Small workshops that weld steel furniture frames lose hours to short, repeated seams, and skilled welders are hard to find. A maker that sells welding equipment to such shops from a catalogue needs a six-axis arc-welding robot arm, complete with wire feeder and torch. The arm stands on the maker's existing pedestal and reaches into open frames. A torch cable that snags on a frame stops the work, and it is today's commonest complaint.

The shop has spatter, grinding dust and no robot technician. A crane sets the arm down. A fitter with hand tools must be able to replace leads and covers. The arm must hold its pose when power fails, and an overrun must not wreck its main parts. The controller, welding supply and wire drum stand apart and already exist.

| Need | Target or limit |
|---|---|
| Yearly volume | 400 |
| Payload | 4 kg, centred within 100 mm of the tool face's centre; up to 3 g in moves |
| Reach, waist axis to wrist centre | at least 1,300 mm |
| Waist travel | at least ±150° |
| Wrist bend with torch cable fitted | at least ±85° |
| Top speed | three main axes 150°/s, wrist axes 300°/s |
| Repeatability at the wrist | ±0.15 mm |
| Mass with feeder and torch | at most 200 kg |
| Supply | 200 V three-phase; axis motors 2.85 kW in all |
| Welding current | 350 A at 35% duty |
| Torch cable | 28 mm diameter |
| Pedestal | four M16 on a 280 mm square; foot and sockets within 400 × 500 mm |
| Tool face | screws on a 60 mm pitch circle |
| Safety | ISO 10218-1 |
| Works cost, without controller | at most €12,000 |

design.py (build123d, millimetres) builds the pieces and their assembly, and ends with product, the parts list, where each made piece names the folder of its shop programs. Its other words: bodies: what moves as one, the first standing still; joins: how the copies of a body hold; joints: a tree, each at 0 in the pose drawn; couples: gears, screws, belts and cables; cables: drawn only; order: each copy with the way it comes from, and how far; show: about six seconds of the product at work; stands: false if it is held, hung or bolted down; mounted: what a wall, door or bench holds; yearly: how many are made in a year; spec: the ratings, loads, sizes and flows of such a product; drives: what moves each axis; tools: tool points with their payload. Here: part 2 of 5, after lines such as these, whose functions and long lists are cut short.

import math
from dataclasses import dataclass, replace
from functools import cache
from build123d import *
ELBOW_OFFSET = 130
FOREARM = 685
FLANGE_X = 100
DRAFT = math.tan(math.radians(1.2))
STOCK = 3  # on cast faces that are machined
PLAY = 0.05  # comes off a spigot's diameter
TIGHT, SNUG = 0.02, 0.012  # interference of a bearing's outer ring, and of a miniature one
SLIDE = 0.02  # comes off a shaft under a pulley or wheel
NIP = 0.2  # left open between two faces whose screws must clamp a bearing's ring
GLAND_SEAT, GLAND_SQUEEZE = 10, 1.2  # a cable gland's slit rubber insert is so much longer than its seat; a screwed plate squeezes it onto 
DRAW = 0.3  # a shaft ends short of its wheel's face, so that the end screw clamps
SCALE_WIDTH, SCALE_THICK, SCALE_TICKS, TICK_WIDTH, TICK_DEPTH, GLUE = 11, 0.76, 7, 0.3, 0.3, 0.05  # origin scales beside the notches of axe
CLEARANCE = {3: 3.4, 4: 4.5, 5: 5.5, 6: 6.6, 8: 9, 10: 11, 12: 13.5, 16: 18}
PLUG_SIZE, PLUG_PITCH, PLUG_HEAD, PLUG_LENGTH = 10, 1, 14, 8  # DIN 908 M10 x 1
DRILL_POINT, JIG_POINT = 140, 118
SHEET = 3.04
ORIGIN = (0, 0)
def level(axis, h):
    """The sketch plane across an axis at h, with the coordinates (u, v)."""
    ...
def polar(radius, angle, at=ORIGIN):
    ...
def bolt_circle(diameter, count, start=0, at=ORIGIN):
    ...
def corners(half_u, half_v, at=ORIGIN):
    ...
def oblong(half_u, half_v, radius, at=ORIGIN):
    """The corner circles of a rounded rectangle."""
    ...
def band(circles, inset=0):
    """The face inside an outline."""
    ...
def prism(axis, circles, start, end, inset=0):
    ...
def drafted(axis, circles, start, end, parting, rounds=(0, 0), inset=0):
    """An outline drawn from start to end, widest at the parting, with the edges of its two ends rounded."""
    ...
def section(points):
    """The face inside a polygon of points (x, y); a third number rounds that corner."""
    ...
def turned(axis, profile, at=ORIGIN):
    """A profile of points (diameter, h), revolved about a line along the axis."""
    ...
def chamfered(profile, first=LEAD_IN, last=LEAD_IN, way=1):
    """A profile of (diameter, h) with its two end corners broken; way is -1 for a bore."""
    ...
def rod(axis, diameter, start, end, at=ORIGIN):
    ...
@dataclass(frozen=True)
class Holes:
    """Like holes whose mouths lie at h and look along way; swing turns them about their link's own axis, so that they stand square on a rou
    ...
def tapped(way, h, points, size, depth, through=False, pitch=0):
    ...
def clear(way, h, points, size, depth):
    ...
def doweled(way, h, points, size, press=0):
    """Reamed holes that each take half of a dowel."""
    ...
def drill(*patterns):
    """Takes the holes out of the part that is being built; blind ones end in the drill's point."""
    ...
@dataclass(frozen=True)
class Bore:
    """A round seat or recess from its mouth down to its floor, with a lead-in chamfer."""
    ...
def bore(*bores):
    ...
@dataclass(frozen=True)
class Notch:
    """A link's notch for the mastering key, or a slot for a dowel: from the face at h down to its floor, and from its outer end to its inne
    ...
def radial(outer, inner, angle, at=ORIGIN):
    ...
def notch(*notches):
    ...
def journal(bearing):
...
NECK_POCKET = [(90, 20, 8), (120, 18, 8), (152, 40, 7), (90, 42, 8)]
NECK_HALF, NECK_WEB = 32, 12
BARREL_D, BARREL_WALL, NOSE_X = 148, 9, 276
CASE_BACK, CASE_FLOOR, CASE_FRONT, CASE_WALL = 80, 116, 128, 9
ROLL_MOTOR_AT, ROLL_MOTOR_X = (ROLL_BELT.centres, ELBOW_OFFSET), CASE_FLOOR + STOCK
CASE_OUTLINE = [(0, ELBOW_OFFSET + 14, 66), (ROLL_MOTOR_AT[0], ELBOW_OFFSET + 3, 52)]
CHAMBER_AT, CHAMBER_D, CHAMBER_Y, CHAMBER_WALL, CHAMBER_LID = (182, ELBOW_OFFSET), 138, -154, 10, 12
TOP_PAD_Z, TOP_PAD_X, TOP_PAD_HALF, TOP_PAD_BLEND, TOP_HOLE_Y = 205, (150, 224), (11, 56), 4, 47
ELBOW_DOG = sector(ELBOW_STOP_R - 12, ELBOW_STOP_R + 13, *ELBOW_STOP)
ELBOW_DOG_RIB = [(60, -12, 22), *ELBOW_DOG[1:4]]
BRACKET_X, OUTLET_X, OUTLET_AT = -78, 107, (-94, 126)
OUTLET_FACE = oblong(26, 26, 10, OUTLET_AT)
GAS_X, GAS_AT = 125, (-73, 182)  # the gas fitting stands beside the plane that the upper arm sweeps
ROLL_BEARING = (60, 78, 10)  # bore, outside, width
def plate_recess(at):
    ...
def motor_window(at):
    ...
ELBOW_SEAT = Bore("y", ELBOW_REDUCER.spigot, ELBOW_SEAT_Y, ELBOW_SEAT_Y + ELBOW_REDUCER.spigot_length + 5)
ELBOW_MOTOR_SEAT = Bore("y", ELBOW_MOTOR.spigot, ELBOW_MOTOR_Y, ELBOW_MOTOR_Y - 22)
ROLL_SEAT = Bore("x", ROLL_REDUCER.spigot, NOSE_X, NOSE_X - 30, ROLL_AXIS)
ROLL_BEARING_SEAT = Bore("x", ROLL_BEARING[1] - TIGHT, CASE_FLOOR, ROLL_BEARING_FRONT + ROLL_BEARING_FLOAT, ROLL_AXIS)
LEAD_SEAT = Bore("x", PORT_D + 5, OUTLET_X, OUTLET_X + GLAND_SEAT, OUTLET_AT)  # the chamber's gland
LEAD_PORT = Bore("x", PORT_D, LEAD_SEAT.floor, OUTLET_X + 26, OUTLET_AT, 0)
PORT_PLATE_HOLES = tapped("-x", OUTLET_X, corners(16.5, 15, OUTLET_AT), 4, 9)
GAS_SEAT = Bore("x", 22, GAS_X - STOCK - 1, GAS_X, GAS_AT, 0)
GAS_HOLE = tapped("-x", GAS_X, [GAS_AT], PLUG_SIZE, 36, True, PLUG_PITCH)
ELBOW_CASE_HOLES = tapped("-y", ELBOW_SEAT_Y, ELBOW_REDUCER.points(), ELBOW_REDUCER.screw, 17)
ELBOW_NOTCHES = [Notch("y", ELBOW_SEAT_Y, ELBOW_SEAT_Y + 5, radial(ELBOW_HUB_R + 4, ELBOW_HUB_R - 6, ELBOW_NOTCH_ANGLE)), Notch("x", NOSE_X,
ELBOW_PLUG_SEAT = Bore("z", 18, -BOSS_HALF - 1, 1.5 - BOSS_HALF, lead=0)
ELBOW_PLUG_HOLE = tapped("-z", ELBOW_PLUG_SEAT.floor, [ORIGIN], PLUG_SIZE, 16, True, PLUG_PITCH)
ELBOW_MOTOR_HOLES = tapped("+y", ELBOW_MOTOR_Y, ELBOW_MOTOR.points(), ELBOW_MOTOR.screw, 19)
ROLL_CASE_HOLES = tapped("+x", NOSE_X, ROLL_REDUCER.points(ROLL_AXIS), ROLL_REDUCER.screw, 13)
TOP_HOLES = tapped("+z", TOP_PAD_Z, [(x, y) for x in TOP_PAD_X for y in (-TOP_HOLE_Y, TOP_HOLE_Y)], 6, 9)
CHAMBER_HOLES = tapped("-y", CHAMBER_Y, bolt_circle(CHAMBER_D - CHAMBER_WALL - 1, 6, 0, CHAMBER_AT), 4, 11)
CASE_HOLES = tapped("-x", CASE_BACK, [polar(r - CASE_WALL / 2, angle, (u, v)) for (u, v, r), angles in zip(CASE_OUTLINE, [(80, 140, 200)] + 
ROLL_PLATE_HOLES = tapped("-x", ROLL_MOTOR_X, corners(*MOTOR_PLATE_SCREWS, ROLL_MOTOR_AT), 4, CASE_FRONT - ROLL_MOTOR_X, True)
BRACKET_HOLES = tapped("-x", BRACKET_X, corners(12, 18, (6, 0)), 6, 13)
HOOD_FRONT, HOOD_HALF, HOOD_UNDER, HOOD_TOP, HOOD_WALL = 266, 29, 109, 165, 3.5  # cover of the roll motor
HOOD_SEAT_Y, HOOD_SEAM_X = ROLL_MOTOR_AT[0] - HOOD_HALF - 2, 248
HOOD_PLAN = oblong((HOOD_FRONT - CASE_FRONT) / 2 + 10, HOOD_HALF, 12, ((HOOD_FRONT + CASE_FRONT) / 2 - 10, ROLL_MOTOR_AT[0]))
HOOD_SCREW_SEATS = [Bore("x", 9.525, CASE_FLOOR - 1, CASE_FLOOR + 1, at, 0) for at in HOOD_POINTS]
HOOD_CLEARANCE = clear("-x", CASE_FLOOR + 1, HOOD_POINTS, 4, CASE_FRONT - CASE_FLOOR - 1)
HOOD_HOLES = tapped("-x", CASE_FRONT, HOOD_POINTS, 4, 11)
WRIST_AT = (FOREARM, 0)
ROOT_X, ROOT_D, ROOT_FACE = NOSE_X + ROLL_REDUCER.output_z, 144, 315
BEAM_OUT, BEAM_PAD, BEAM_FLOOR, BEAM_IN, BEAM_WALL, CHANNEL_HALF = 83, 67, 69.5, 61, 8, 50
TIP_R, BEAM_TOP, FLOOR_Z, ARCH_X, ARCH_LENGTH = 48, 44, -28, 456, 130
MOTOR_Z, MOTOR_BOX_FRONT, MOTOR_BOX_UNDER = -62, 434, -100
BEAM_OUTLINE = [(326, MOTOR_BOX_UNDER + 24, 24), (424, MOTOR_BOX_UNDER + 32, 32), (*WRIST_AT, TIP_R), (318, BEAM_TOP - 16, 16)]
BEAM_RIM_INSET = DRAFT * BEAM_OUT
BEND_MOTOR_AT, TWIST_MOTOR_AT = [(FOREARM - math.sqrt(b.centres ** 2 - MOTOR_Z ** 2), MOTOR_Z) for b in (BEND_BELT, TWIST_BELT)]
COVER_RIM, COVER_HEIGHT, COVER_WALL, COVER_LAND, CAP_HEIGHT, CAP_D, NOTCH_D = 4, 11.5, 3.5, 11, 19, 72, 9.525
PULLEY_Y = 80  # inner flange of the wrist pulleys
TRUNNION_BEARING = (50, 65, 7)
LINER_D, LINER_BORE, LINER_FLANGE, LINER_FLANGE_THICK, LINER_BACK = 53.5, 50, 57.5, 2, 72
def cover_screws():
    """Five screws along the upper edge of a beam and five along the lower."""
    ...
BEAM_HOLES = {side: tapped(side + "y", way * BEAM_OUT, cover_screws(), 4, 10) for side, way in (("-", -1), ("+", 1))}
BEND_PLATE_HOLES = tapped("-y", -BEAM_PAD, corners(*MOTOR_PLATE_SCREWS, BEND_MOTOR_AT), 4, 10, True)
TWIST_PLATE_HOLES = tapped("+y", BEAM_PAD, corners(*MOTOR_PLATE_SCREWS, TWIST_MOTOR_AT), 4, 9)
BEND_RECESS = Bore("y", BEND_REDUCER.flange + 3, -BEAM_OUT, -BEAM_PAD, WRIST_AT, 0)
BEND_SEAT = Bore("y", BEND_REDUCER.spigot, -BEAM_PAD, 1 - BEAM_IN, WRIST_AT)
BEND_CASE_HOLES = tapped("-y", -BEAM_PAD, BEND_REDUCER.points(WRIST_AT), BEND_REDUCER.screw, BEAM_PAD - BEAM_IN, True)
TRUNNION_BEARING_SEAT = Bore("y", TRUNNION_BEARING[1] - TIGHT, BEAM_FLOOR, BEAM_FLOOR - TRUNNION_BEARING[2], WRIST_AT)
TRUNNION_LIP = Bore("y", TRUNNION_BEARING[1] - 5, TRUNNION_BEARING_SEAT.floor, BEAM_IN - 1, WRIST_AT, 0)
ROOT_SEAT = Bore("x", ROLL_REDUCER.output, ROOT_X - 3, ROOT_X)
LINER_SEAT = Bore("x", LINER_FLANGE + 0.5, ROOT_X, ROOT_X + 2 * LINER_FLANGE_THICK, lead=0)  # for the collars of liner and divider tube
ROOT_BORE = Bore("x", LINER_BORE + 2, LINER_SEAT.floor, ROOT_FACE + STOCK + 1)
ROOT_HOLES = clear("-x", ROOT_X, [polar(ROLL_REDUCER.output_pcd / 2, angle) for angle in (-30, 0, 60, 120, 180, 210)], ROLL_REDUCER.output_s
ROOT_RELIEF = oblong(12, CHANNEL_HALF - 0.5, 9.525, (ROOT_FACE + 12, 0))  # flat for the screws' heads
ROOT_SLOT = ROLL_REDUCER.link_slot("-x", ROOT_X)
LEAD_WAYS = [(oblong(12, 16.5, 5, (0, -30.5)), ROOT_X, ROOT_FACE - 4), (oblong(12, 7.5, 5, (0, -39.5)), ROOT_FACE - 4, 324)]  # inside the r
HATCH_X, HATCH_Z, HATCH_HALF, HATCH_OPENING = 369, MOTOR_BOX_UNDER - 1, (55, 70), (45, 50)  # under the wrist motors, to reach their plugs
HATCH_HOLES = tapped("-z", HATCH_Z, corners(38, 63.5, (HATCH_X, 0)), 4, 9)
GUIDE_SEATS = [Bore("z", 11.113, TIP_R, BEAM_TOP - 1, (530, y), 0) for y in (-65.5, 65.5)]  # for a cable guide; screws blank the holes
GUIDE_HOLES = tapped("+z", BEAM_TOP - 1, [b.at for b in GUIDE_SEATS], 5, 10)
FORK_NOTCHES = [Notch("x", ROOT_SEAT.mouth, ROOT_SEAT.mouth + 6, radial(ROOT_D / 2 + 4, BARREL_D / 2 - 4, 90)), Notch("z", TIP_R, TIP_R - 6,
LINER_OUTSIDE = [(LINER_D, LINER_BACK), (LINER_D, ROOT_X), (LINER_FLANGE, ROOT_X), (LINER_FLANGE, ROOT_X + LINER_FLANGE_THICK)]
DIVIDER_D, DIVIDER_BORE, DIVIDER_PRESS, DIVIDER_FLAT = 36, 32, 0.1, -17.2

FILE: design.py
DIVIDER_HEAD, DIVIDER_NOSE_D, DIVIDER_FRONT = ROOT_X - 3, 46, ROOT_FACE + 12
DIVIDER_FLAT_BACK, DIVIDER_FLAT_FRONT = DIVIDER_HEAD - 1, LEAD_WAYS[0][2]
LEAD_RING_R, LEAD_BOW, LEAD_FAN, ROOT_BUSH_LENGTH, ROOT_BUSH_GRIP = (DIVIDER_D + LINER_BORE) / 4, 160, 0.4, 12, 1
LEAD_RING_HOLES = [(*polar(LEAD_RING_R, math.degrees(lane / LEAD_RING_R) - 90), d) for d, lane in WRIST_LEADS]
DIVIDER_STEPS = [(DIVIDER_D, LINER_BACK, DIVIDER_HEAD), (LINER_BORE - 0.4, DIVIDER_HEAD, LINER_OUTSIDE[-1][1]), (LINER_FLANGE, LINER_OUTSIDE[-1][1], LINER_SEAT.floor),
                 (ROOT_BORE.d + DIVIDER_PRESS, LINER_SEAT.floor, ROOT_FACE), (DIVIDER_NOSE_D, ROOT_FACE + 5, DIVIDER_FRONT)]
DIVIDER_OUTSIDE = chamfered([(d, x) for d, *ends in DIVIDER_STEPS for x in ends], 0.8, 1)
DIVIDER_INSIDE = [(DIVIDER_BORE + 8, DIVIDER_FRONT), (DIVIDER_BORE + 3, DIVIDER_FRONT - 3), *chamfered([(DIVIDER_BORE, DIVIDER_FRONT - 12), (DIVIDER_BORE, LINER_BACK)], 0, way=-1)]
ROLL_GLAND_D, ROLL_GLAND_BACK, ROLL_GLAND_FRONT = 74, 59, CASE_BACK - SHEET
ROLL_GLAND_SEAT = Bore("x", LINER_BORE + 6, ROLL_GLAND_BACK, ROLL_GLAND_BACK + GLAND_SEAT)
ROLL_GLAND_RELIEF = Bore("x", LINER_D + 2, ROLL_GLAND_FRONT, LINER_BACK - 1, lead=0)  # the liner's end turns free in it
ROLL_GLAND_CLEARANCE = clear("-x", ROLL_GLAND_BACK, bolt_circle(65, 4, 45), 3, ROLL_GLAND_FRONT - ROLL_GLAND_BACK)
ROLL_GLAND_HOLES = tapped("-x", ROLL_GLAND_FRONT, [(y, z + ELBOW_OFFSET) for y, z in ROLL_GLAND_CLEARANCE.points], 3, SHEET, True)

# ---------------------------------------------------------------- wrist
YOKE_HALF, YOKE_HIGH, YOKE_GAP, CHEEK_R, YOKE_WALL_X, YOKE_FRONT, HEAD_FRONT, HEAD_CORNER, HEAD_CHAMFER = 59, 56, 25, 38, 48, 74, 92, 16, 3
HEAD_OUTLINE = oblong(YOKE_HALF, YOKE_HIGH, HEAD_CORNER)
TWIST_MODULE, TWIST_TEETH, TWIST_PINION_TEETH, TWIST_SHIFT, TWIST_GEAR_X = 1, 76, 14, 0.3, 62
SIDE_SHAFT_AT = (TWIST_MODULE * (TWIST_TEETH + TWIST_PINION_TEETH) / 2, 0)
BEVEL_MODULE, BEVEL_FACE = 1, 5.5
BEVEL_PINION, BEVEL_WHEEL = Bevel(15, 0.25, 6, 11, 11, 17, 3), Bevel(30, -0.25, 8, 13, 6.5, 13.5, 4)
SHIM, SPACER_D = 0.5, 11  # shims are chosen to close the bevels' mesh
TWIST_THINNING = 0.01  # off each tooth of the spur and the bevel pair, whose play the cartridge and the shims set
TWIST_BEARING, TWIST_BEARING_X, TWIST_SEAL, GEAR_SEAL = (70, 100, 13), 72, (80, 90, 5), (55, 63, 5)
TWIST_JOINT_X, TOOL_BORE, TOOL_FLANGE_D, TOOL_PCD = 82, 50, 88, 60
BEARING_608, BEARING_698 = (8, 22, 7), (8, 19, 6)
# The side shaft runs in an eccentric cartridge. Two set screws on its flat turn it until the spur pair has no play, and lock it.
CARTRIDGE_D, CARTRIDGE_THROW, CARTRIDGE_HOLE, CARTRIDGE_FLAT, CARTRIDGE_SLOT, CARTRIDGE_SCREW_X = 22.5, 0.2, 12.5, -8, 6.35, 37
BEND_OUTPUT_SEAT = Bore("y", BEND_REDUCER.output + 1, -YOKE_HALF, 2 - YOKE_HALF)
BEND_PILOT_D, BEND_PILOT = 14, 6  # centres the yoke, in a hole that is in line with the trunnion's seat
BEVEL_ROOM = Bore("y", 32, YOKE_HALF, YOKE_GAP + 2.5)
BEND_SCREW_SEAT = Bore("y", 29.5, 1 - YOKE_GAP, -YOKE_GAP - 4, lead=0)
END_CAP_LIP = Bore("y", BEND_SCREW_SEAT.d, BEVEL_ROOM.floor, YOKE_GAP - 1, lead=0)  # the grease presses the end cap onto it
BEVEL_SLOT, BEVEL_SLOT_FLOOR = oblong(5.75, 17.5, 4.8, (4.75, 0)), SIDE_SHAFT_AT[0] - 11
BEND_OUTPUT_HOLES = clear("-y", BEND_OUTPUT_SEAT.floor, BEND_REDUCER.output_points(), BEND_REDUCER.output_screw, BEND_SCREW_SEAT.floor - BEND_OUTPUT_SEAT.floor)
BEND_PILOT_HOLE = Holes("+y", BEND_SCREW_SEAT.floor, [ORIGIN], BEND_PILOT_D, BEND_OUTPUT_HOLES.depth, through=True)
BEND_SLOT = BEND_REDUCER.link_slot("-y", BEND_OUTPUT_SEAT.floor)
TRUNNION_HOLES = tapped("+y", YOKE_HALF, bolt_circle(42, 4, 45), 4, 11)
TWIST_PILOT = Bore("x", TWIST_BEARING[1], YOKE_FRONT, TWIST_BEARING_X)
TWIST_GEAR_ROOM = Bore("x", 88, TWIST_BEARING_X, TWIST_GEAR_X - 2, lead=0)
GEAR_SEAL_SEAT = Bore("x", GEAR_SEAL[1], TWIST_GEAR_ROOM.floor, TWIST_GEAR_ROOM.floor - GEAR_SEAL[2])
YOKE_BORE = Bore("x", TOOL_BORE + 2, GEAR_SEAL_SEAT.floor, YOKE_WALL_X - 7, lead=0)
CARTRIDGE_BACK, CARTRIDGE_FRONT = BEVEL_WHEEL.back + SHIM, TWIST_GEAR_ROOM.floor
SIDE_BEARINGS = [CARTRIDGE_BACK, CARTRIDGE_FRONT - BEARING_698[2]]
CARTRIDGE_OUTSIDE = chamfered([(CARTRIDGE_D - SLIDE, CARTRIDGE_BACK), (CARTRIDGE_D - SLIDE, CARTRIDGE_FRONT)], 0.3, 0.3)
CARTRIDGE_SEAT = Bore("x", CARTRIDGE_D, YOKE_FRONT, CARTRIDGE_BACK, (SIDE_SHAFT_AT[0], -CARTRIDGE_THROW))
SIDE_SHAFT_ROOM = Bore("x", 18, CARTRIDGE_BACK, BEVEL_WHEEL.toe, SIDE_SHAFT_AT, 0)
CARTRIDGE_SEATS = [Bore("x", BEARING_698[1] - SNUG, end, end + way * BEARING_698[2], lead=0.3) for end, way in ((CARTRIDGE_BACK, 1), (CARTRIDGE_FRONT, -1))]
CARTRIDGE_RELIEFS = [Bore("x", BEARING_698[1] - 2.5, b.floor, b.floor + way, lead=0) for b, way in zip(CARTRIDGE_SEATS, (1, -1))]
CARTRIDGE_HOLES = tapped("-z", CARTRIDGE_FLAT - 16, [(CARTRIDGE_SCREW_X, SIDE_SHAFT_AT[0] + y) for y in (-4.5, 4.5)], 6, 16, True)
CARTRIDGE_SCREW_WAYS = Holes("-z", -YOKE_HIGH, CARTRIDGE_HOLES.points, CLEARANCE[6], YOKE_HIGH + CARTRIDGE_HOLES.h, point=JIG_POINT)
WRIST_PLUG_SEAT = Bore("x", 18, -CHEEK_R - 1, 1.5 - CHEEK_R, SIDE_SHAFT_AT, 0)  # for grease, and for the key of the bevel wheel's screw
WRIST_PLUG_HOLE = tapped("-x", WRIST_PLUG_SEAT.floor, [SIDE_SHAFT_AT], PLUG_SIZE, 23, True, PLUG_PITCH)
BEVEL_OUTLET_SEAT = Bore("z", 18, -CHEEK_R - 5, 2.5 - CHEEK_R, (-4, 42), 0)  # lets the old grease out of the bevels' room
BEVEL_OUTLET_HOLE = tapped("-z", BEVEL_OUTLET_SEAT.floor, [BEVEL_OUTLET_SEAT.at], PLUG_SIZE, 23, True, PLUG_PITCH)
SPUR_PLUG_SEATS = [Bore("x", 18, YOKE_WALL_X, YOKE_WALL_X + 3, (0, z), 0) for z in (-38.5, 38.5)]  # grease in and out, for the spur pair and the crossed roller bearing
SPUR_PLUG_HOLES = tapped("-x", SPUR_PLUG_SEATS[0].floor, [b.at for b in SPUR_PLUG_SEATS], PLUG_SIZE, TWIST_GEAR_ROOM.floor - SPUR_PLUG_SEATS[0].floor, True, PLUG_PITCH)
CHEEK_HOLE = Holes("+z", CHEEK_R, [(0, -41)], 8, 11, point=JIG_POINT, swing=(0, -23, 0))
YOKE_NOTCH, HEAD_NOTCH = Notch("y", -YOKE_HALF, 6 - YOKE_HALF, radial(CHEEK_R + 6, CHEEK_R - 4, 90)), Notch("x", HEAD_FRONT, HEAD_FRONT - 3, radial(YOKE_HIGH + 4, 50, 90))
FLANGE_NOTCH = Notch("x", FLANGE_X, HEAD_FRONT + 0.5, radial(TOOL_FLANGE_D / 2 + 4, TOOL_FLANGE_D / 2 - 1, 90))
HEAD_HOLES = tapped("+x", YOKE_FRONT, corners(45, 45), 5, 10)
HEAD_BACK, FLANGE_BACK, COLLAR_END = YOKE_FRONT + NIP, TWIST_JOINT_X + NIP, GEAR_SEAL_SEAT.floor + 0.5
HEAD_SEAT = Bore("x", TWIST_BEARING[1], HEAD_BACK, TWIST_BEARING_X + TWIST_BEARING[2])
HEAD_SEAL_SEAT = Bore("x", TWIST_SEAL[1], HEAD_FRONT, HEAD_SEAT.floor)
HEAD_SINKS = [Bore("x", 9.525, HEAD_FRONT, HEAD_FRONT - 6, at, 0) for at in HEAD_HOLES.points]
HEAD_CLEARANCE = clear("+x", HEAD_FRONT - 6, HEAD_HOLES.points, 5, HEAD_FRONT - 6 - HEAD_BACK)
TWIST_GEAR_HOLES = tapped("+x", TWIST_JOINT_X, bolt_circle(TOOL_PCD, 6, 30), 4, 9)
GEAR_HUB = [(TWIST_BEARING[0] - SNUG, TWIST_BEARING_X), (TWIST_BEARING[0] - SNUG, TWIST_JOINT_X)]
GEAR_COLLAR = [(GEAR_SEAL[0], COLLAR_END), (GEAR_SEAL[0], TWIST_GEAR_X)]
FLANGE_OUTSIDE = [(TWIST_BEARING[0] - PLAY, FLANGE_BACK), (TWIST_BEARING[0] - PLAY, HEAD_SEAT.floor), (TWIST_SEAL[0], HEAD_SEAT.floor), (TWIST_SEAL[0], HEAD_FRONT + 1), (TOOL_FLANGE_D, HEAD_FRONT + 1), (TOOL_FLANGE_D, FLANGE_X)]
FLANGE_SINKS = [Bore("x", 7.938, FLANGE_X, FLANGE_X - 5, at, 0) for at in TWIST_GEAR_HOLES.points]
FLANGE_CLEARANCE = clear("+x", FLANGE_X - 5, TWIST_GEAR_HOLES.points, 4, FLANGE_X - 5 - FLANGE_BACK)
TOOL_HOLES = tapped("+x", FLANGE_X, bolt_circle(TOOL_PCD, 6), 4, 10)  # tool face: six M4 and a 4 H7 pin hole
TOOL_PIN = doweled("+x", FLANGE_X, [polar(TOOL_PCD / 2, 75)], 4)
TRUNNION_END, TRUNNION_FLANGE, TRUNNION_ROOM, TRUNNION_HOLE = PULLEY_Y - 1, 55, 28, 19
TRUNNION_NECK = BEAM_FLOOR + 0.5  # the bend reducer holds the wrist along its axis; the trunnion floats in its bearing
BEVEL_SEAL, SEAL_NOSE_D = (PULLEY_SHOULDER, BEARING_608[1], 4), 28  # keeps the grease from the belt; it sits in a nose of the trunnion, inside the pulley
SEAL_NOSE_END = TRUNNION_END + BEVEL_SEAL[2]
SEAL_NOSE = chamfered([(SEAL_NOSE_D, TRUNNION_END), (SEAL_NOSE_D, SEAL_NOSE_END)], first=0)
TRUNNION_WASHER = (TRUNNION_BEARING[0] + 0.3, TRUNNION_LIP.d - 0.6, 3)  # lies free behind that bearing, and shields it
TRUNNION_OUTSIDE = [(BEVEL_ROOM.d - SLIDE, YOKE_HALF - 2), (BEVEL_ROOM.d - SLIDE, YOKE_HALF), (TRUNNION_BEARING[0] - SLIDE, YOKE_HALF), (TRUNNION_BEARING[0] - SLIDE, TRUNNION_NECK),
                    (TRUNNION_FLANGE, TRUNNION_NECK), (TRUNNION_FLANGE, TRUNNION_END)]
BEVEL_BEARINGS = [SIDE_SHAFT_AT[0] + BEVEL_PINION.back + SHIM, TRUNNION_END - 0.5 - BEARING_608[2]]
TRUNNION_SEATS = [Bore("y", BEARING_608[1] - SNUG, mouth, floor, lead=0.3) for mouth, floor in ((BEVEL_BEARINGS[0], BEVEL_BEARINGS[0] + BEARING_608[2]), (SEAL_NOSE_END, BEVEL_BEARINGS[1]))]
PINION_RECESS = Bore("y", TRUNNION_ROOM, YOKE_HALF - 2, BEVEL_BEARINGS[0], lead=0)
TRUNNION_SINKS = [Bore("y", 7.938, TRUNNION_END, TRUNNION_END - 4.5, at, 0) for at in TRUNNION_HOLES.points]
TRUNNION_CLEARANCE = clear("+y", TRUNNION_END - 4.5, TRUNNION_HOLES.points, 4, TRUNNION_END - 4.5 - YOKE_HALF)
SHAFT_FLAT = 0.5
BEVEL_SHAFT_TIP, BEVEL_SHAFT_STEP = SIDE_SHAFT_AT[0] + BEVEL_PINION.toe + DRAW, BEVEL_BEARINGS[0] + DRAW
BEVEL_SHAFT_COLLAR, BEVEL_SHAFT_SHOULDER, BEVEL_SHAFT_END = BEVEL_BEARINGS[1] + BEARING_608[2], SEAL_NOSE_END + 0.5, PULLEY_Y + PULLEY_LENGTH - DRAW
PULLEY_KEY_Y = BEVEL_SHAFT_END - PULLEY_KEY_LENGTH / 2
BEVEL_SHAFT_STEPS = [(BEVEL_PINION.hole - SLIDE, BEVEL_SHAFT_TIP, BEVEL_SHAFT_STEP), (journal(BEARING_608), BEVEL_SHAFT_STEP, BEVEL_SHAFT_COLLAR),
                     (SPACER_D, BEVEL_SHAFT_COLLAR, TRUNNION_END), (PULLEY_SHOULDER, TRUNNION_END, BEVEL_SHAFT_SHOULDER), (PULLEY_SHAFT - SLIDE, BEVEL_SHAFT_SHOULDER, BEVEL_SHAFT_END)]
BEVEL_SHAFT_OUTSIDE = chamfered([(d, y) for d, *ends in BEVEL_SHAFT_STEPS[:-1] for y in ends], 0, 0.3) + [(BEVEL_SHAFT_STEPS[-1][0], y) for y in BEVEL_SHAFT_STEPS[-1][1:]]
BEVEL_SHAFT_HOLE = tapped("-y", BEVEL_SHAFT_TIP, [ORIGIN], BEVEL_PINION.screw, 9)
PULLEY_END_HOLE = tapped("+y", BEVEL_SHAFT_END, [ORIGIN], 4, 11)
SIDE_SHAFT_TIP, TWIST_PINION_END = BEVEL_WHEEL.toe + DRAW, TWIST_BEARING_X - 1
SIDE_SHAFT_STEPS = [(BEVEL_WHEEL.hole - SLIDE, SIDE_SHAFT_TIP, CARTRIDGE_BACK), (journal(BEARING_698), CARTRIDGE_BACK, CARTRIDGE_SEATS[0].floor), (BEARING_698[0] - PLAY, CARTRIDGE_SEATS[0].floor, SIDE_BEARINGS[1]),
                    (journal(BEARING_698), SIDE_BEARINGS[1], CARTRIDGE_FRONT), (10, CARTRIDGE_FRONT, TWIST_GEAR_X)]
SIDE_SHAFT_OUTSIDE = [(d, x) for d, *ends in SIDE_SHAFT_STEPS for x in ends]
SIDE_SHAFT_HOLE = tapped("-x", SIDE_SHAFT_TIP, [ORIGIN], BEVEL_WHEEL.screw, 11)
BEVEL_SPACER, SIDE_SPACER = [(BEARING_608[0] + 0.1, SPACER_D, b.floor - a.floor) for a, b in (TRUNNION_SEATS, CARTRIDGE_SEATS)]  # between the inner rings
PINION_SHIM, WHEEL_SHIM = [(gear.hole, SPACER_D, SHIM) for gear in (BEVEL_PINION, BEVEL_WHEEL)]

# ---------------------------------------------------------------- torch and its holder
HOLDER_D, HOLDER_FRONT, HOLDER_BORE, HOLDER_FLAT = 72, 122, 40, -32
HOLDER_OUTSIDE = [(TOOL_BORE - PLAY, FLANGE_X - 3), (TOOL_BORE - PLAY, FLANGE_X), (HOLDER_D, FLANGE_X), (HOLDER_D, HOLDER_FRONT)]
HOLDER_CLEARANCE = clear("-x", FLANGE_X, TOOL_HOLES.points, 4, HOLDER_FRONT - FLANGE_X)
HOLDER_PIN = replace(TOOL_PIN, way="-x", d=TOOL_PIN.d - TIGHT)
HOLDER_HOLES = tapped("-z", HOLDER_FLAT, [((FLANGE_X + HOLDER_FRONT) / 2, y) for y in (-7, 7)], 5, 9)
HOLDER_DOWELS = doweled("-z", HOLDER_FLAT, [((FLANGE_X + HOLDER_FRONT) / 2 + x, 0) for x in (-5.5, 7)], 4, TIGHT)
TORCH_D, CLAMP_BACK, CLAMP_FRONT, CLAMP_HALF, CLAMP_TOP, CLAMP_SLIT = 36, 190, 228, 24, 34, 2
STAY_THICK, STAY_HALF, STAY_CHAMFER, COUNTERSINK = 12.7, 15, 1, 2.24  # ISO 10642: head per thread
STAY_OUTLINE = oblong((CLAMP_FRONT - FLANGE_X - 1) / 2, STAY_HALF, 5, ((CLAMP_FRONT + FLANGE_X + 1) / 2, 0))
CLAMP_OUTLINE = oblong(CLAMP_HALF, (CLAMP_TOP - HOLDER_FLAT) / 2, 9, (0, (CLAMP_TOP + HOLDER_FLAT) / 2))
CLAMP_BORE = Bore("x", TORCH_D, CLAMP_FRONT, CLAMP_BACK)
CLAMP_STAY_HOLES = tapped("-z", HOLDER_FLAT, [(x, 0) for x in (CLAMP_BACK + 9, CLAMP_FRONT - 9)], 5, 9)
CLAMP_DOWELS = doweled("-z", HOLDER_FLAT, [((CLAMP_BACK + CLAMP_FRONT) / 2, y) for y in (-9, 9)], 4, TIGHT)
TORCH_KEY = doweled("+x", CLAMP_FRONT, [(14, -20)], 4, TIGHT)  # the torch goes back one way only
CLAMP_SINKS = [Bore("y", 9.525, CLAMP_HALF, CLAMP_HALF - 9, (x, 25), 0) for x, _ in CLAMP_STAY_HOLES.points]
CLAMP_CLEARANCE = clear("+y", CLAMP_HALF - 9, [b.at for b in CLAMP_SINKS], 5, CLAMP_HALF - 9)
CLAMP_HOLES = tapped("+y", -CLAMP_SLIT / 2, CLAMP_CLEARANCE.points, 5, 11)
SENSOR_END, NECK_START, NECK_BEND_X = 284, 310, 322
NECK_D, NECK_RADIUS, NECK_ANGLE, NECK_STRAIGHT, NECK_CLOCK = 17, 60, 36, 45, 160  # the neck is clocked about axis 6 and locked by its nut
NOZZLE_D, NOZZLE_LENGTH, STICK_OUT = 23, 62, 15

# ---------------------------------------------------------------- battery cover and board
BATTERY_COVER = oblong(62, 44, 8, (0, PAD_MID))
BATTERY_COVER_THICK, BATTERY_COVER_BOSS, BATTERY_BOSS_HEIGHT = 5, oblong(20, 28, 4, (0, PAD_MID)), 14
BOARD_SIZE, BOARD_THICK, BOARD_SCREWS, BOARD_SOCKET, CELL_Y, STANDOFF = (78, 56), 1.6, (15, 23), (0, 23), 9, 8
STANDOFF_HOLES = tapped("-y", PAD_Y, corners(*BOARD_SCREWS, (0, PAD_MID)), 3, 7)


# ---------------------------------------------------------------- castings: body, cored room and machining
@cache
def base_body():
    with BuildPart() as body:
        add(drafted("z", FOOT_OUTLINE, -STOCK, FOOT_THICK, -STOCK, (0, 4)))
        top = BASE_TOP + STOCK
        add(turned("z", [(0, 1), (BASE_D, 1), (BASE_D - 2 * DRAFT * top, top), (BASE_D - 2 * BASE_WALL - 8, top), (BASE_D - 2 * BASE_WALL - 12, DECK_TOP - 2, 6),
                         (DECK_PAD + 12, DECK_TOP - 2), (DECK_PAD, DECK_TOP + STOCK), (0, DECK_TOP + STOCK)]))
        fillet(body.edges(Select.NEW).filter_by_position(Axis.Z, FOOT_THICK - 1, FOOT_THICK + 1), 4)
        add(drafted("z", oblong(62, BOX_HALF + 4, 6, (BOX_BACK - STOCK - 2 + 62, 0)), -STOCK, BOX_TOP, -STOCK, (0, 3)))
        add(drafted("z", FINGER_LEDGE, BOX_TOP - 2, FINGER_Z + STOCK, BOX_TOP - 2) - rod("z", BASE_D - 2 * BASE_WALL, 0, top))
    return body.part


@cache
def base_room():
    inner = BASE_D - 2 * BASE_WALL - 4
    with BuildPart() as room:
        add(turned("z", [(0, -STOCK), (inner, -STOCK), (inner - 2 * DRAFT * DECK_UNDER, DECK_UNDER + 6, 10), (DECK_PAD + 18, DECK_UNDER + 6), (DECK_PAD, DECK_UNDER - STOCK),
                         (TUBE_D - 2 * STOCK, DECK_UNDER - STOCK), (TUBE_D - 2 * STOCK, BASE_TOP), (0, BASE_TOP)]))
        add(prism("x", BOX_WINDOW, BOX_BACK - 10, -110))
        add([prism("z", HARNESS_RIB, HARNESS_RIB_Z - STOCK, DECK_UNDER + 8), prism("z", SUMP_RIB, DECK_UNDER - STOCK, DECK_UNDER + 8)], mode=Mode.SUBTRACT)
    return room.part


def make_base():
    with BuildPart() as base:
        add(base_body())
        add(base_room(), mode=Mode.SUBTRACT)
        split(bisect_by=Plane.XY)
        split(bisect_by=level("z", BASE_TOP), keep=Keep.BOTTOM)
        split(bisect_by=level("x", BOX_BACK))
        add(rod("z", DECK_PAD + 14, DECK_TOP, DECK_TOP + 2 * STOCK), mode=Mode.SUBTRACT)
        add(rod("z", DECK_PAD + 14, DECK_UNDER - 2 * STOCK, DECK_UNDER), mode=Mode.SUBTRACT)
        face_off("-z", HARNESS_RIB_Z, [(u, v, r + 1) for u, v, r in HARNESS_RIB])
        add([prism("z", outline, FINGER_Z, BASE_TOP) for outline in (FINGER_SEAT, FINGER_GAP)], mode=Mode.SUBTRACT)
        bore(CARRIER_SEAT, DECK_GLAND, SUMP, SUMP_PLUG_SEAT, TUBE_GLAND, TUBE_SEAT, *FOOT_SEATS)
        notch(BASE_NOTCH, CARRIER_SLOT)
        drill(FOOT_HOLES, FOOT_DOWELS, PALLET_HOLES, CARRIER_HOLES, TUBE_HOLES, BASE_EARTH_HOLE, SOCKET_PLATE_HOLES, BASE_SADDLE_HOLES, *BASE_DRAINS,
              FINGER_HOLES, SUMP_WELL, SUMP_DRAIN, SUMP_PLUG_HOLE)
    return base.part


@cache
def turret_shell(inset=0):
    """The bowl's wall as a full body: round at the back, drawn out to a prow under the shoulder."""
    def egg(z, reach):
        side = SKIRT_R - inset
        points = [((reach - inset * math.hypot(1, lean[z]) if abs(angle) < 90 else side) * math.cos(math.radians(angle)), side * math.sin(math.radians(angle)), z) for angle in range(-180, 180, 15)]
        return Wire([Edge.make_spline(points, periodic=True, parameters=list(range(len(points) + 1)))])
    lean = {row[0]: (b[1] - a[1]) / (b[0] - a[0]) for a, row, b in zip([PROW[0], *PROW], PROW, [*PROW[1:], PROW[-1]])}
    return Solid.make_loft([egg(*row) for row in PROW])


@cache
def turret_sky():
    """All that lies above the bowl's rim and beside the shoulder's pedestal."""
    far = 300
    with BuildPart() as sky:
        with Locations((0, 0, RIM_Z)):
            Box(2 * far, 2 * far, far, align=(Align.CENTER, Align.CENTER, Align.MIN))
        with BuildSketch(level("x", PEDESTAL_BACK)):
            with BuildLine():
                Spline(*RIM)
                Polyline(RIM[-1], (RIM[-1][0], RIM_Z - 1), (RING_RIGHT + 1, RIM_Z - 1), (RING_RIGHT + 1, RIM[0][1]), RIM[0])
            make_face()
        extrude(amount=far, dir=(1, 0, 0), mode=Mode.SUBTRACT)
        extrude(level("y", RING_RIGHT + 1) * section([*ARM_RELIEF, (far, ARM_RELIEF[-1][1]), (far, RIM_Z + 1)]), amount=far, dir=(0, -1, 0))
    return sky.part

@cache
def turret_bosses():
    """Shoulder ring with its stop lug and dogs, the pad of the origin scale, the two side pads, and the lug of the right eye."""
    with BuildPart() as ring:
        right = RING_RIGHT - STOCK
        add(turned("y", [(0, right), (RING_D + 2 * DRAFT * right, right), (RING_D, 0), (RING_D - 10, RING_LEFT + 0.5, 6), (0, RING_LEFT + 0.5)], SHOULDER))
        add(drafted("y", STOP_LUG, right + 0.5, 6, 0, (0, 3)))
        add([drafted("y", dog, DOG_Y, right + 2, right, (2, 0)) for dog in SHOULDER_DOGS])
    left = drafted("y", LEFT_PAD, 120, PAD_Y + STOCK, 120, (0, 2.5))
    half = WAIST_SCALE_LENGTH / 2 + 2
    scale_pad = drafted("y", oblong(8, SCALE_WIDTH / 2 + 2, 1, (SKIRT_R, WAIST_SCALE_Z)), -half, half, 0) & rod("z", 2 * WAIST_SCALE_R, TURRET_UNDER, RIM_Z)
    return ring.part, scale_pad, left, drafted("y", RIGHT_PAD, -PAD_Y, -120, -120, (8, 0)) + drafted("y", EYE_LUG, 1 - PAD_Y, -120, -120, (2, 0))


@cache
def turret_bowl():
    """The room inside the wall, round the pedestal and over the waist gear's hump."""
    with BuildPart() as bowl:
        add(turret_shell(TURRET_WALL))
        split(bisect_by=level("z", BOWL_FLOOR))
        add(turned("z", [(0, BOWL_FLOOR - 1), (HUMP_D + 40, BOWL_FLOOR - 1), (HUMP_D + 4, BOWL_FLOOR + 8, 8), (HUMP_D, HUMP_TOP, 10), (0, HUMP_TOP)]), mode=Mode.SUBTRACT)
        add(drafted("z", WAIST_MOTOR_PAD, BOWL_FLOOR - 1, WAIST_MOTOR_Z + STOCK, WAIST_MOTOR_Z + STOCK + 60, inset=-4), mode=Mode.SUBTRACT)
        add(prism("y", BATTERY_POCKET, BATTERY_FLOOR - BATTERY_WALL, SKIRT_R, -BATTERY_WALL), mode=Mode.SUBTRACT)
        web = [(PEDESTAL_BACK, RING_RIGHT + 1), (300, RING_RIGHT + 1), (300, RING_RIGHT + 16), (PEDESTAL_BACK + 14, RING_RIGHT + 16, 10), (PEDESTAL_BACK + 14, RING_LEFT - 4, 4), (PEDESTAL_BACK, RING_LEFT - 4, 4)]
        extrude(level("z", BOWL_FLOOR - 1) * section(web), amount=300, dir=(0, 0, 1), mode=Mode.SUBTRACT)
    return bowl.part


@cache
def turret_cores():
    """The waist gear's room and the shoulder's bores, as cast."""
    waist = turned("z", [(0, TURRET_UNDER - 30), (WAIST_SEAT.d - 2 * STOCK, TURRET_UNDER - 30), (WAIST_SEAT.d - 2 * STOCK, WAIST_SEAT.floor - STOCK), (GEAR_ROOM_D, WAIST_SEAT.floor - STOCK), (GEAR_ROOM_D, GEAR_ROOM_TOP, 4),
                         (TUBE_D + 7, GEAR_ROOM_TOP), (TUBE_D + 7, HUMP_TOP + 1), (0, HUMP_TOP + 1)])
    steps = [(SHOULDER_RECESS.d, RING_RIGHT - 10, SHOULDER_SEAT_Y - STOCK), (SHOULDER_SEAT.d, SHOULDER_SEAT_Y - STOCK, SHOULDER_SEAT.floor - STOCK),
             (SHOULDER_MOTOR_SEAT.d, SHOULDER_SEAT.floor - STOCK, SHOULDER_MOTOR_Y + STOCK), (SHOULDER_MOTOR_RECESS.d, SHOULDER_MOTOR_Y + STOCK, RING_LEFT + 4)]
    shoulder = turned("y", [(0, steps[0][1]), *[(d - 2 * STOCK, y) for d, *ends in steps for y in ends], (0, steps[-1][2])], SHOULDER)
    return waist, shoulder


def battery_pocket():
    return drafted("y", BATTERY_POCKET, BATTERY_FLOOR, PAD_Y + 2 * STOCK, BATTERY_FLOOR + 40, (1, 0))


@cache
def turret_casting():
    ring, *pads = turret_bosses()
    with BuildPart() as casting:
        add(turret_shell())
        add(turret_sky(), mode=Mode.SUBTRACT)
        add(pads)
        add(turret_bowl(), mode=Mode.SUBTRACT)
        add(ring)
        add([*turret_cores(), battery_pocket()], mode=Mode.SUBTRACT)
    return casting.part


def make_turret():
    with BuildPart() as turret:
        add(turret_casting())
        split(bisect_by=level("z", TURRET_UNDER))
        split(bisect_by=level("y", PAD_Y), keep=Keep.TOP)
        face_off("+z", WAIST_MOTOR_Z, WAIST_MOTOR_FACE)
        bore(WAIST_SEAT, WAIST_SEAL_SEAT, WAIST_DATUM, WAIST_MOTOR_SEAT, PINION_ROOM, RING_FACE, SHOULDER_RECESS, SHOULDER_SEAT, SHOULDER_MOTOR_RECESS, SHOULDER_MOTOR_SEAT, *EYE_SEATS, TOP_EYE_SEAT, *WAIST_PLUG_SEATS, TURRET_EARTH_SEAT)
        notch(*TURRET_NOTCHES)
        drill(WAIST_CASE_HOLES, WAIST_STOP_HOLE, WAIST_MOTOR_HOLES, SHOULDER_CASE_HOLES, SHOULDER_MOTOR_HOLES, BATTERY_COVER_HOLES, BATTERY_PORT, EYE_HOLES, TOP_EYE_HOLE, WAIST_PLUG_HOLES, SHOULDER_PLUG_HOLE,
              RIM_SADDLE_HOLES, DRAIN_HOLES, TURRET_EARTH_HOLE)
    return turret.part


@cache
def upper_arm_body():
    with BuildPart() as arm:
        add(drafted("y", ARM_OUTLINE, ARM_SIDE, ARM_IN, ARM_PARTING, (4, 3)))
        add([drafted("y", rim, ARM_OUT - STOCK, ARM_SIDE + 6, ARM_SIDE + 6) for rim in (SHOULDER_RIM, ELBOW_RIM)])
        for _, at, radius in HUBS:  # collars round the reducers
            add(turned("y", [(0, ARM_PARTING), (2 * radius - 1, ARM_PARTING), (2 * radius - 3, COLLAR_Y, 3), (0, COLLAR_Y)], at))
        for shelf, lug, _ in CAMS:
            add([drafted("y", shelf, CAM_BACK, BUFFER_Y + STOCK, ARM_PARTING, (3, 0)), drafted("y", lug, BUFFER_Y, CAM_TOP, ARM_PARTING, (0, 2))])
        for unit, at, _ in HUBS:
            inner = unit.flange + 8
            add(turned("y", [(0, HUB_FLOOR), (inner, HUB_FLOOR, 3), (inner + 2, COLLAR_Y + 1), (0, COLLAR_Y + 1)], at), mode=Mode.SUBTRACT)
    return arm.part


@cache
def upper_arm_core():
    """The room inside the box, with a print through the opening over each hub."""
    roof, floor = ARM_SIDE + ARM_SKIN, ARM_IN - ARM_WEB
    with BuildPart() as core:
        add(drafted("y", ARM_OUTLINE, roof, floor, ARM_PARTING, (4, 4), ARM_WALL))
        add([drafted("y", rim, ARM_OUT - 28, roof + 6, roof + 6, inset=ARM_WALL) for rim in (SHOULDER_RIM, ELBOW_RIM)])
        for unit, at, radius in HUBS:  # thicker under the reducer, with a pad for its screws
            pad = unit.output_pcd + 2 * unit.output_screw + 4
            add(turned("y", [(0, floor + 2), (2 * radius + 4, floor + 2), (2 * radius - 16, HUB_BACK + 5), (pad + 8, HUB_BACK + 5), (pad, HUB_BACK - STOCK), (0, HUB_BACK - STOCK)], at), mode=Mode.SUBTRACT)
        add([prism("y", oblong(33, 7, 4, (0, z)), ARM_SADDLE_Y, floor + 2) for z in ARM_SADDLE_Z], mode=Mode.SUBTRACT)
    return core.part


def make_upper_arm():
    with BuildPart() as arm:
        add(upper_arm_body())
        add(upper_arm_core(), mode=Mode.SUBTRACT)
        split(bisect_by=level("y", ARM_OUT), keep=Keep.BOTTOM)
        add([rod("y", unit.output_pcd + 2 * unit.output_screw + 10, HUB_BACK - 2 * STOCK, HUB_BACK, at) for unit, at, _ in HUBS], mode=Mode.SUBTRACT)
        bore(*HUB_SEATS, *HUB_GLANDS, *BUFFER_SEATS)
        notch(*ARM_NOTCHES, *HUB_SLOTS)
        drill(*HUB_HOLES, HUB_PLUG_HOLES, HUB_DRAINS, ARM_COVER_HOLES, ARM_SADDLE_HOLES, ARM_EARTH_HOLE, BUFFER_HOLES)
    return arm.part


@cache
def elbow_body():
    with BuildPart() as case:  # gear case across the back of the barrel
        add(prism("x", CASE_OUTLINE, CASE_BACK - STOCK - 4, CASE_FRONT + 10))
        split(bisect_by=Plane((CASE_FRONT + 4.5, 0, 0), z_dir=(1, DRAFT, 0)), keep=Keep.BOTTOM)
        fillet(case.faces().sort_by(Axis.X)[-1].edges(), 4)
        split(bisect_by=Plane((CASE_FRONT + 4.5, 0, 0), z_dir=(1, -DRAFT, 0)), keep=Keep.BOTTOM)
        for way in (-1, 1):
            split(bisect_by=Plane((CASE_BACK - STOCK - 2.5, 0, 0), z_dir=(1, way * DRAFT, 0)))
    mouth = CHAMBER_Y - STOCK
    with BuildPart() as body:
        add(turned("x", [(0, CASE_FRONT - 14), (BARREL_D - 30, CASE_FRONT - 14), (BARREL_D, CASE_FRONT, 8), (BARREL_D, NOSE_X + 2), (0, NOSE_X + 6)], ROLL_AXIS))
        add(turned("y", [(0, mouth), (CHAMBER_D, mouth), (CHAMBER_D - 2 * DRAFT * (mouth + 12), -12), (0, -12)], CHAMBER_AT))
        add([drafted("y", oblong(TOP_PAD_HALF[0] + 1, 20, 3, (x, TOP_PAD_Z + STOCK - 19.5)), -TOP_PAD_HALF[1], TOP_PAD_HALF[1], 0, (2, 2)) for x in TOP_PAD_X])
        fillet(body.edges(Select.NEW), TOP_PAD_BLEND)
        add(case.part)
        add(drafted("y", BOSS_OUTLINE, ELBOW_SEAT_Y - STOCK, ELBOW_MOTOR_Y + STOCK, 0))
        add(drafted("y", oblong(12, 28, 5, (BRACKET_X - STOCK + 12, 0)), -20, 31, 0, (2, 2)))
        add(drafted("y", NECK_OUTLINE, -NECK_HALF, NECK_HALF, 0, (4, 4)))
        add([drafted("y", ELBOW_DOG_RIB, ELBOW_SEAT_Y - STOCK, 3, 0, inset=-2.5), drafted("y", ELBOW_DOG, DOG_Y, ELBOW_SEAT_Y, ELBOW_SEAT_Y, (2, 0))])
        add([drafted("y", NECK_POCKET, NECK_WEB / 2, NECK_HALF + 1, NECK_HALF, (4, 0)), drafted("y", NECK_POCKET, -NECK_HALF - 1, -NECK_WEB / 2, -NECK_HALF, (0, 4))], mode=Mode.SUBTRACT)
        add(drafted("y", oblong(16, 22, 5, (OUTLET_X - STOCK + 15, OUTLET_AT[1])), OUTLET_AT[0] - 24, -40, -40, (3, 0)))  # bosses for the lead port and the gas fitting
        add(drafted("y", oblong(16, 12, 5, (GAS_X - STOCK + 15, GAS_AT[1])), GAS_AT[0] - 14, -24, -24, (3, 0)))
    return body.part


@cache
def elbow_cores():
    """The rooms of the roll drive, of the cables and of the elbow's input gear; the barrel's wall keeps the cables from the spinning drive tube."""
    inner, nose = BARREL_D - 2 * BARREL_WALL, ROLL_SEAT.d - 2 * STOCK
    with BuildPart() as roll:
        neck = ROLL_BEARING[1] - 2 * STOCK
        add(turned("x", [(0, CASE_FLOOR - 1), (neck, CASE_FLOOR - 1), (neck, CASE_FRONT + 2), (inner, CASE_FRONT + 2, 6), (inner, ROLL_SEAT.floor - 4, 4), (nose, ROLL_SEAT.floor + 10), (nose, NOSE_X + 10), (0, NOSE_X + 10)], ROLL_AXIS))
        gear_room = prism("x", CASE_OUTLINE, CASE_BACK - 12, CASE_FLOOR, CASE_WALL)
        add(gear_room.fillet(3, gear_room.faces().sort_by(Axis.X)[-1].edges()))
    with BuildPart() as chamber:
        width = CHAMBER_D - 2 * CHAMBER_WALL
        add(turned("y", [(0, CHAMBER_Y - 22), (width, CHAMBER_Y - 22), (width + 4, 14 - BARREL_D / 2, 6), (0, 14 - BARREL_D / 2)], CHAMBER_AT))
        add(rod("x", BARREL_D, CASE_BACK, NOSE_X, ROLL_AXIS), mode=Mode.SUBTRACT)
    right, left = ELBOW_SEAT.d - 2 * STOCK, ELBOW_MOTOR_SEAT.d - 2 * STOCK
    elbow = turned("y", [(0, ELBOW_SEAT_Y - 10), (right, ELBOW_SEAT_Y - 10), (right, ELBOW_MOTOR_SEAT.floor), (left, ELBOW_MOTOR_SEAT.floor + 8), (left, ELBOW_MOTOR_Y + 10), (0, ELBOW_MOTOR_Y + 10)])
    return roll.part, chamber.part, elbow


def make_elbow_housing():
    with BuildPart() as housing:
        add(elbow_body())
        add(list(elbow_cores()), mode=Mode.SUBTRACT)
        split(bisect_by=level("x", NOSE_X), keep=Keep.BOTTOM)
        split(bisect_by=level("y", CHAMBER_Y), keep=Keep.BOTTOM)
        split(bisect_by=level("x", BRACKET_X))
        face_off("-y", ELBOW_SEAT_Y, BOSS_FACE)
        face_off("+y", ELBOW_MOTOR_Y, BOSS_FACE)
        add(prism("x", CASE_OUTLINE, CASE_BACK - 8, CASE_BACK, -1), mode=Mode.SUBTRACT)
        face_off("-x", OUTLET_X, OUTLET_FACE)
        for x in TOP_PAD_X:
            face_off("+z", TOP_PAD_Z, oblong(TOP_PAD_HALF[0] + 3, TOP_PAD_HALF[1] + 2, 1, (x, 0)))
        add(prism("y", oblong(10, 70, 1, (CASE_FRONT + 10, ELBOW_OFFSET)), HOOD_SEAT_Y, 180), mode=Mode.SUBTRACT)  # seat of the motor's cover
        add(prism("x", plate_recess(ROLL_MOTOR_AT), CASE_BACK, ROLL_MOTOR_X), mode=Mode.SUBTRACT)
        add(prism("x", motor_window(ROLL_MOTOR_AT), CASE_FLOOR, CASE_FRONT + 1), mode=Mode.SUBTRACT)
        bore(ELBOW_SEAT, ELBOW_MOTOR_SEAT, ROLL_SEAT, ROLL_BEARING_SEAT, LEAD_SEAT, LEAD_PORT, GAS_SEAT, ELBOW_PLUG_SEAT, *HOOD_SCREW_SEATS)
        notch(*ELBOW_NOTCHES)
        drill(ELBOW_CASE_HOLES, ELBOW_MOTOR_HOLES, ROLL_CASE_HOLES, TOP_HOLES, CHAMBER_HOLES, CASE_HOLES, ROLL_PLATE_HOLES, BRACKET_HOLES, HOOD_CLEARANCE, GAS_HOLE, ELBOW_PLUG_HOLE, PORT_PLATE_HOLES)
    return housing.part


def hood_body():
    """The roll motor's cover is a trough, open below and at the back."""
    y = ROLL_MOTOR_AT[0]
    with BuildPart() as body:
        add(drafted("z", HOOD_PLAN, HOOD_UNDER, HOOD_TOP, HOOD_UNDER, (0, 7)))
        seam = section([(y + 15, HOOD_TOP + 0.2), (y + 16, HOOD_TOP - 0.8), (y + 17, HOOD_TOP + 0.2)])
        extrude(level("x", 0) * seam, amount=HOOD_FRONT, dir=(1, 0, 0), mode=Mode.SUBTRACT)
        seam = section([(HOOD_SEAM_X - 0.8, HOOD_TOP + 0.2), (HOOD_SEAM_X, HOOD_TOP - 0.6), (HOOD_SEAM_X + 0.8, HOOD_TOP + 0.2)])
        extrude(level("y", y) * seam, amount=HOOD_HALF, both=True, mode=Mode.SUBTRACT)
    return body.part


def hood_room():
    with BuildPart() as room:
        add(drafted("z", HOOD_PLAN, HOOD_UNDER - 12, HOOD_TOP - HOOD_WALL - 0.5, HOOD_UNDER, (0, 4), HOOD_WALL))
        add(drafted("z", oblong(20, 19, 4, (CASE_FRONT - 3, ROLL_MOTOR_AT[0])), HOOD_TOP - 12, HOOD_TOP, HOOD_TOP, (2, 0)), mode=Mode.SUBTRACT)  # boss for the screws
    return room.part


def make_roll_motor_cover():
    with BuildPart() as cover:
        add(hood_body())
        add(hood_room(), mode=Mode.SUBTRACT)
        split(bisect_by=level("x", CASE_FRONT))
        drill(HOOD_HOLES)
    return cover.part


@cache
def fork_body():
    rim, back = BEAM_OUT + STOCK, ROOT_SEAT.mouth - 2
    with BuildPart() as body:
        add(drafted("y", BEAM_OUTLINE, -rim, rim, 0))
        add(turned("x", [(0, back - 3), (ROOT_D, back), (ROOT_D, ROOT_X + 9, 5), (ROOT_D - 64, ROOT_FACE + 14), (0, ROOT_FACE + 14)]))
        add(drafted("y", oblong(HATCH_HALF[0] + 3, 9, 4, (HATCH_X, HATCH_Z - STOCK - 0.5 + 9)), -HATCH_HALF[1] - 2, HATCH_HALF[1] + 2, 0))
        inset = BEAM_RIM_INSET + BEAM_WALL
        add([drafted("y", BEAM_OUTLINE, BEAM_FLOOR, rim + 1, BEAM_OUT, (2, 0), inset), drafted("y", BEAM_OUTLINE, -rim - 1, -BEAM_FLOOR, -BEAM_OUT, (0, 2), inset)], mode=Mode.SUBTRACT)
    return body.part


@cache
def fork_cores():
    """The open channel between the beams, and the tunnel in which the two wrist motors lie."""
    side = [(ROOT_FACE + STOCK + 10, 10 - CHANNEL_HALF, 10), (470, -CHANNEL_HALF - 300, -300), (595, 300 - BEAM_IN, 300), (FOREARM + 90, 10 - BEAM_IN, 10)]
    plan = side + [(x, -y, r) for x, y, r in side[::-1]]
    with BuildPart() as bridge:  # floor and motor box, ending in an arch
        profile = [(ROOT_X, FLOOR_Z), (ARCH_X + ARCH_LENGTH, FLOOR_Z), (ARCH_X + ARCH_LENGTH, FLOOR_Z - 14), (MOTOR_BOX_FRONT, FLOOR_Z - 20, 8), (MOTOR_BOX_FRONT, MOTOR_BOX_UNDER - 60), (ROOT_X, MOTOR_BOX_UNDER - 60)]
        extrude(level("y", 0) * section(profile), amount=BEAM_OUT, both=True)
        with BuildSketch():
            with Locations((ARCH_X + ARCH_LENGTH, 0)):
                Ellipse(ARCH_LENGTH, BEAM_IN + 2)
        extrude(amount=-MOTOR_BOX_UNDER, both=True, mode=Mode.SUBTRACT)
    with BuildPart() as channel:
        loft([level("z", z) * band(plan, -flare) for z, flare in ((MOTOR_BOX_UNDER - 40, 0), (BEAM_TOP - 10, 0), (BEAM_TOP + 8, 9), (ROOT_D / 2 + 30, 9))], ruled=True)
        add(bridge.part, mode=Mode.SUBTRACT)
    with BuildPart() as tunnel:
        room = oblong((MOTOR_BOX_FRONT - 8 - 316) / 2, 28, 8, ((MOTOR_BOX_FRONT - 8 + 316) / 2, MOTOR_Z - 1))
        add(prism("y", room, 3 - BEAM_IN, BEAM_IN - 3))
        add(drafted("y", oblong(HATCH_OPENING[0], 24, 4, (HATCH_X, HATCH_Z)), -HATCH_OPENING[1], HATCH_OPENING[1], 0))
        add([prism("y", motor_window(at), 0, way * (BEAM_OUT + 25), STOCK) for at, way in ((BEND_MOTOR_AT, -1), (TWIST_MOTOR_AT, 1))])
    return channel.part, tunnel.part


def make_fork():
    with BuildPart() as fork:
        add(fork_body())
        add(list(fork_cores()), mode=Mode.SUBTRACT)
        split(bisect_by=level("y", BEAM_OUT))
        split(bisect_by=level("y", -BEAM_OUT), keep=Keep.BOTTOM)
        split(bisect_by=level("x", ROOT_SEAT.mouth))
        split(bisect_by=level("z", HATCH_Z))
        for at, way in ((BEND_MOTOR_AT, -1), (TWIST_MOTOR_AT, 1)):
            add([prism("y", plate_recess(at), way * BEAM_PAD, way * BEAM_OUT), prism("y", motor_window(at), way * (BEAM_IN - 4), way * BEAM_OUT)], mode=Mode.SUBTRACT)
        add([prism("z", ROOT_RELIEF, FLOOR_Z + 1, ROOT_D), *[prism("x", *way) for way in LEAD_WAYS]], mode=Mode.SUBTRACT)
        bore(ROOT_SEAT, LINER_SEAT, ROOT_BORE, BEND_RECESS, BEND_SEAT, TRUNNION_BEARING_SEAT, TRUNNION_LIP, *GUIDE_SEATS)
        notch(*FORK_NOTCHES, ROOT_SLOT)
        drill(*BEAM_HOLES.values(), BEND_PLATE_HOLES, TWIST_PLATE_HOLES, BEND_CASE_HOLES, ROOT_HOLES, HATCH_HOLES, GUIDE_HOLES)
    return fork.part


def beam_cover_body():
    """The left cover is a flat dish with a round cap over the pulley's hub."""
    top = BEAM_OUT + COVER_HEIGHT
    with BuildPart() as body:
        add(drafted("y", BEAM_OUTLINE, BEAM_OUT - 2, top, BEAM_OUT - 2, (0, 4), BEAM_RIM_INSET))
        add(turned("y", [(0, top - 1), (CAP_D, top - 1), (CAP_D - 3, BEAM_OUT + CAP_HEIGHT, 3), (0, BEAM_OUT + CAP_HEIGHT)], WRIST_AT))
    return body.part


def beam_cover_room():
    floor, cap = BEAM_OUT + COVER_HEIGHT - COVER_WALL, BEAM_OUT + CAP_HEIGHT - COVER_WALL
    with BuildPart() as room:
        add(drafted("y", BEAM_OUTLINE, BEAM_OUT - 14, floor, BEAM_OUT - 2, (0, 1), BEAM_RIM_INSET + COVER_LAND))
        add(turned("y", [(0, floor - 1.5), (CAP_D - 9, floor - 1.5), (CAP_D - 11, cap, 2), (0, cap)], WRIST_AT))
    return room.part


@cache
def make_left_beam_cover():
    with BuildPart() as cover:
        add(beam_cover_body())
        add(beam_cover_room(), mode=Mode.SUBTRACT)
        split(bisect_by=level("y", BEAM_OUT), keep=Keep.BOTTOM)
        bore(*[Bore("y", NOTCH_D, BEAM_OUT + CAP_HEIGHT, BEAM_OUT + COVER_RIM, at, 0) for at in cover_screws()])
        drill(clear("+y", BEAM_OUT + COVER_RIM, cover_screws(), 4, COVER_RIM))
    return cover.part


def make_right_beam_cover():
    with BuildPart() as cover:
        add(mirror(make_left_beam_cover(), Plane.XZ, mode=Mode.PRIVATE))
    return cover.part

@cache
def yoke_casting():
    front, side, top = YOKE_FRONT + 2, YOKE_HALF + 2, YOKE_HIGH + 2
    outline = [(*ORIGIN, CHEEK_R), (YOKE_WALL_X + 10, 8 - top, 10), (front - 3, 2 - top, 3), (front - 4, 0, 6), (front - 3, top - 2, 3), (YOKE_WALL_X + 10, top - 8, 10)]
    with BuildPart() as yoke:
        add(prism("y", outline, -side - 5, side + 5))
        across = [(side - 16, 16 - YOKE_HIGH, 16), (side - 18, 0, 20), (side - 16, YOKE_HIGH - 16, 16)]
        add(prism("x", across + [(-y, z, r) for y, z, r in across[::-1]], -CHEEK_R - 1, front + 5), mode=Mode.INTERSECT)
        gap = oblong(60, YOKE_GAP, 6, (YOKE_WALL_X - 60, 0))
        loft([level("z", z) * band(gap, -DRAFT * abs(z)) for z in (-top - 5, 0, top + 5)], ruled=True, mode=Mode.SUBTRACT)
    return yoke.part


def make_wrist_yoke():
    with BuildPart() as yoke:
        add(yoke_casting())
        split(bisect_by=level("y", YOKE_HALF))
        split(bisect_by=level("y", -YOKE_HALF), keep=Keep.BOTTOM)
        split(bisect_by=level("x", YOKE_FRONT), keep=Keep.BOTTOM)
        add(prism("y", BEVEL_SLOT, BEVEL_SLOT_FLOOR, YOKE_HALF), mode=Mode.SUBTRACT)
        bore(BEND_OUTPUT_SEAT, BEVEL_ROOM, END_CAP_LIP, BEND_SCREW_SEAT, TWIST_PILOT, TWIST_GEAR_ROOM, GEAR_SEAL_SEAT, YOKE_BORE, CARTRIDGE_SEAT, SIDE_SHAFT_ROOM, WRIST_PLUG_SEAT, BEVEL_OUTLET_SEAT, *SPUR_PLUG_SEATS)
        notch(YOKE_NOTCH, BEND_SLOT)
        drill(BEND_OUTPUT_HOLES, BEND_PILOT_HOLE, TRUNNION_HOLES, HEAD_HOLES, CARTRIDGE_SCREW_WAYS, CARTRIDGE_HOLES, WRIST_PLUG_HOLE, BEVEL_OUTLET_HOLE, SPUR_PLUG_HOLES, CHEEK_HOLE)
    return yoke.part


# ---------------------------------------------------------------- turned pieces and gears
def sleeve(axis, outside, inside=0):
    """A turned piece from its outer profile and its bore: a diameter, or a profile that runs back to the start."""
    if not isinstance(inside, list):
        inside = [(inside, outside[-1][1]), (inside, outside[0][1])]
    return turned(axis, outside + inside)


def tooth_angle(module, teeth, shift, thinning, radius):
    """Half the angle that an involute tooth of 20 degrees takes at a radius."""
    pressure, pitch = math.radians(20), module * teeth / 2
    at = math.acos(min(pitch * math.cos(pressure) / radius, 1))
    return (math.pi / 2 + 2 * shift * math.tan(pressure) - thinning / module) / teeth + math.tan(pressure) - pressure - math.tan(at) + at
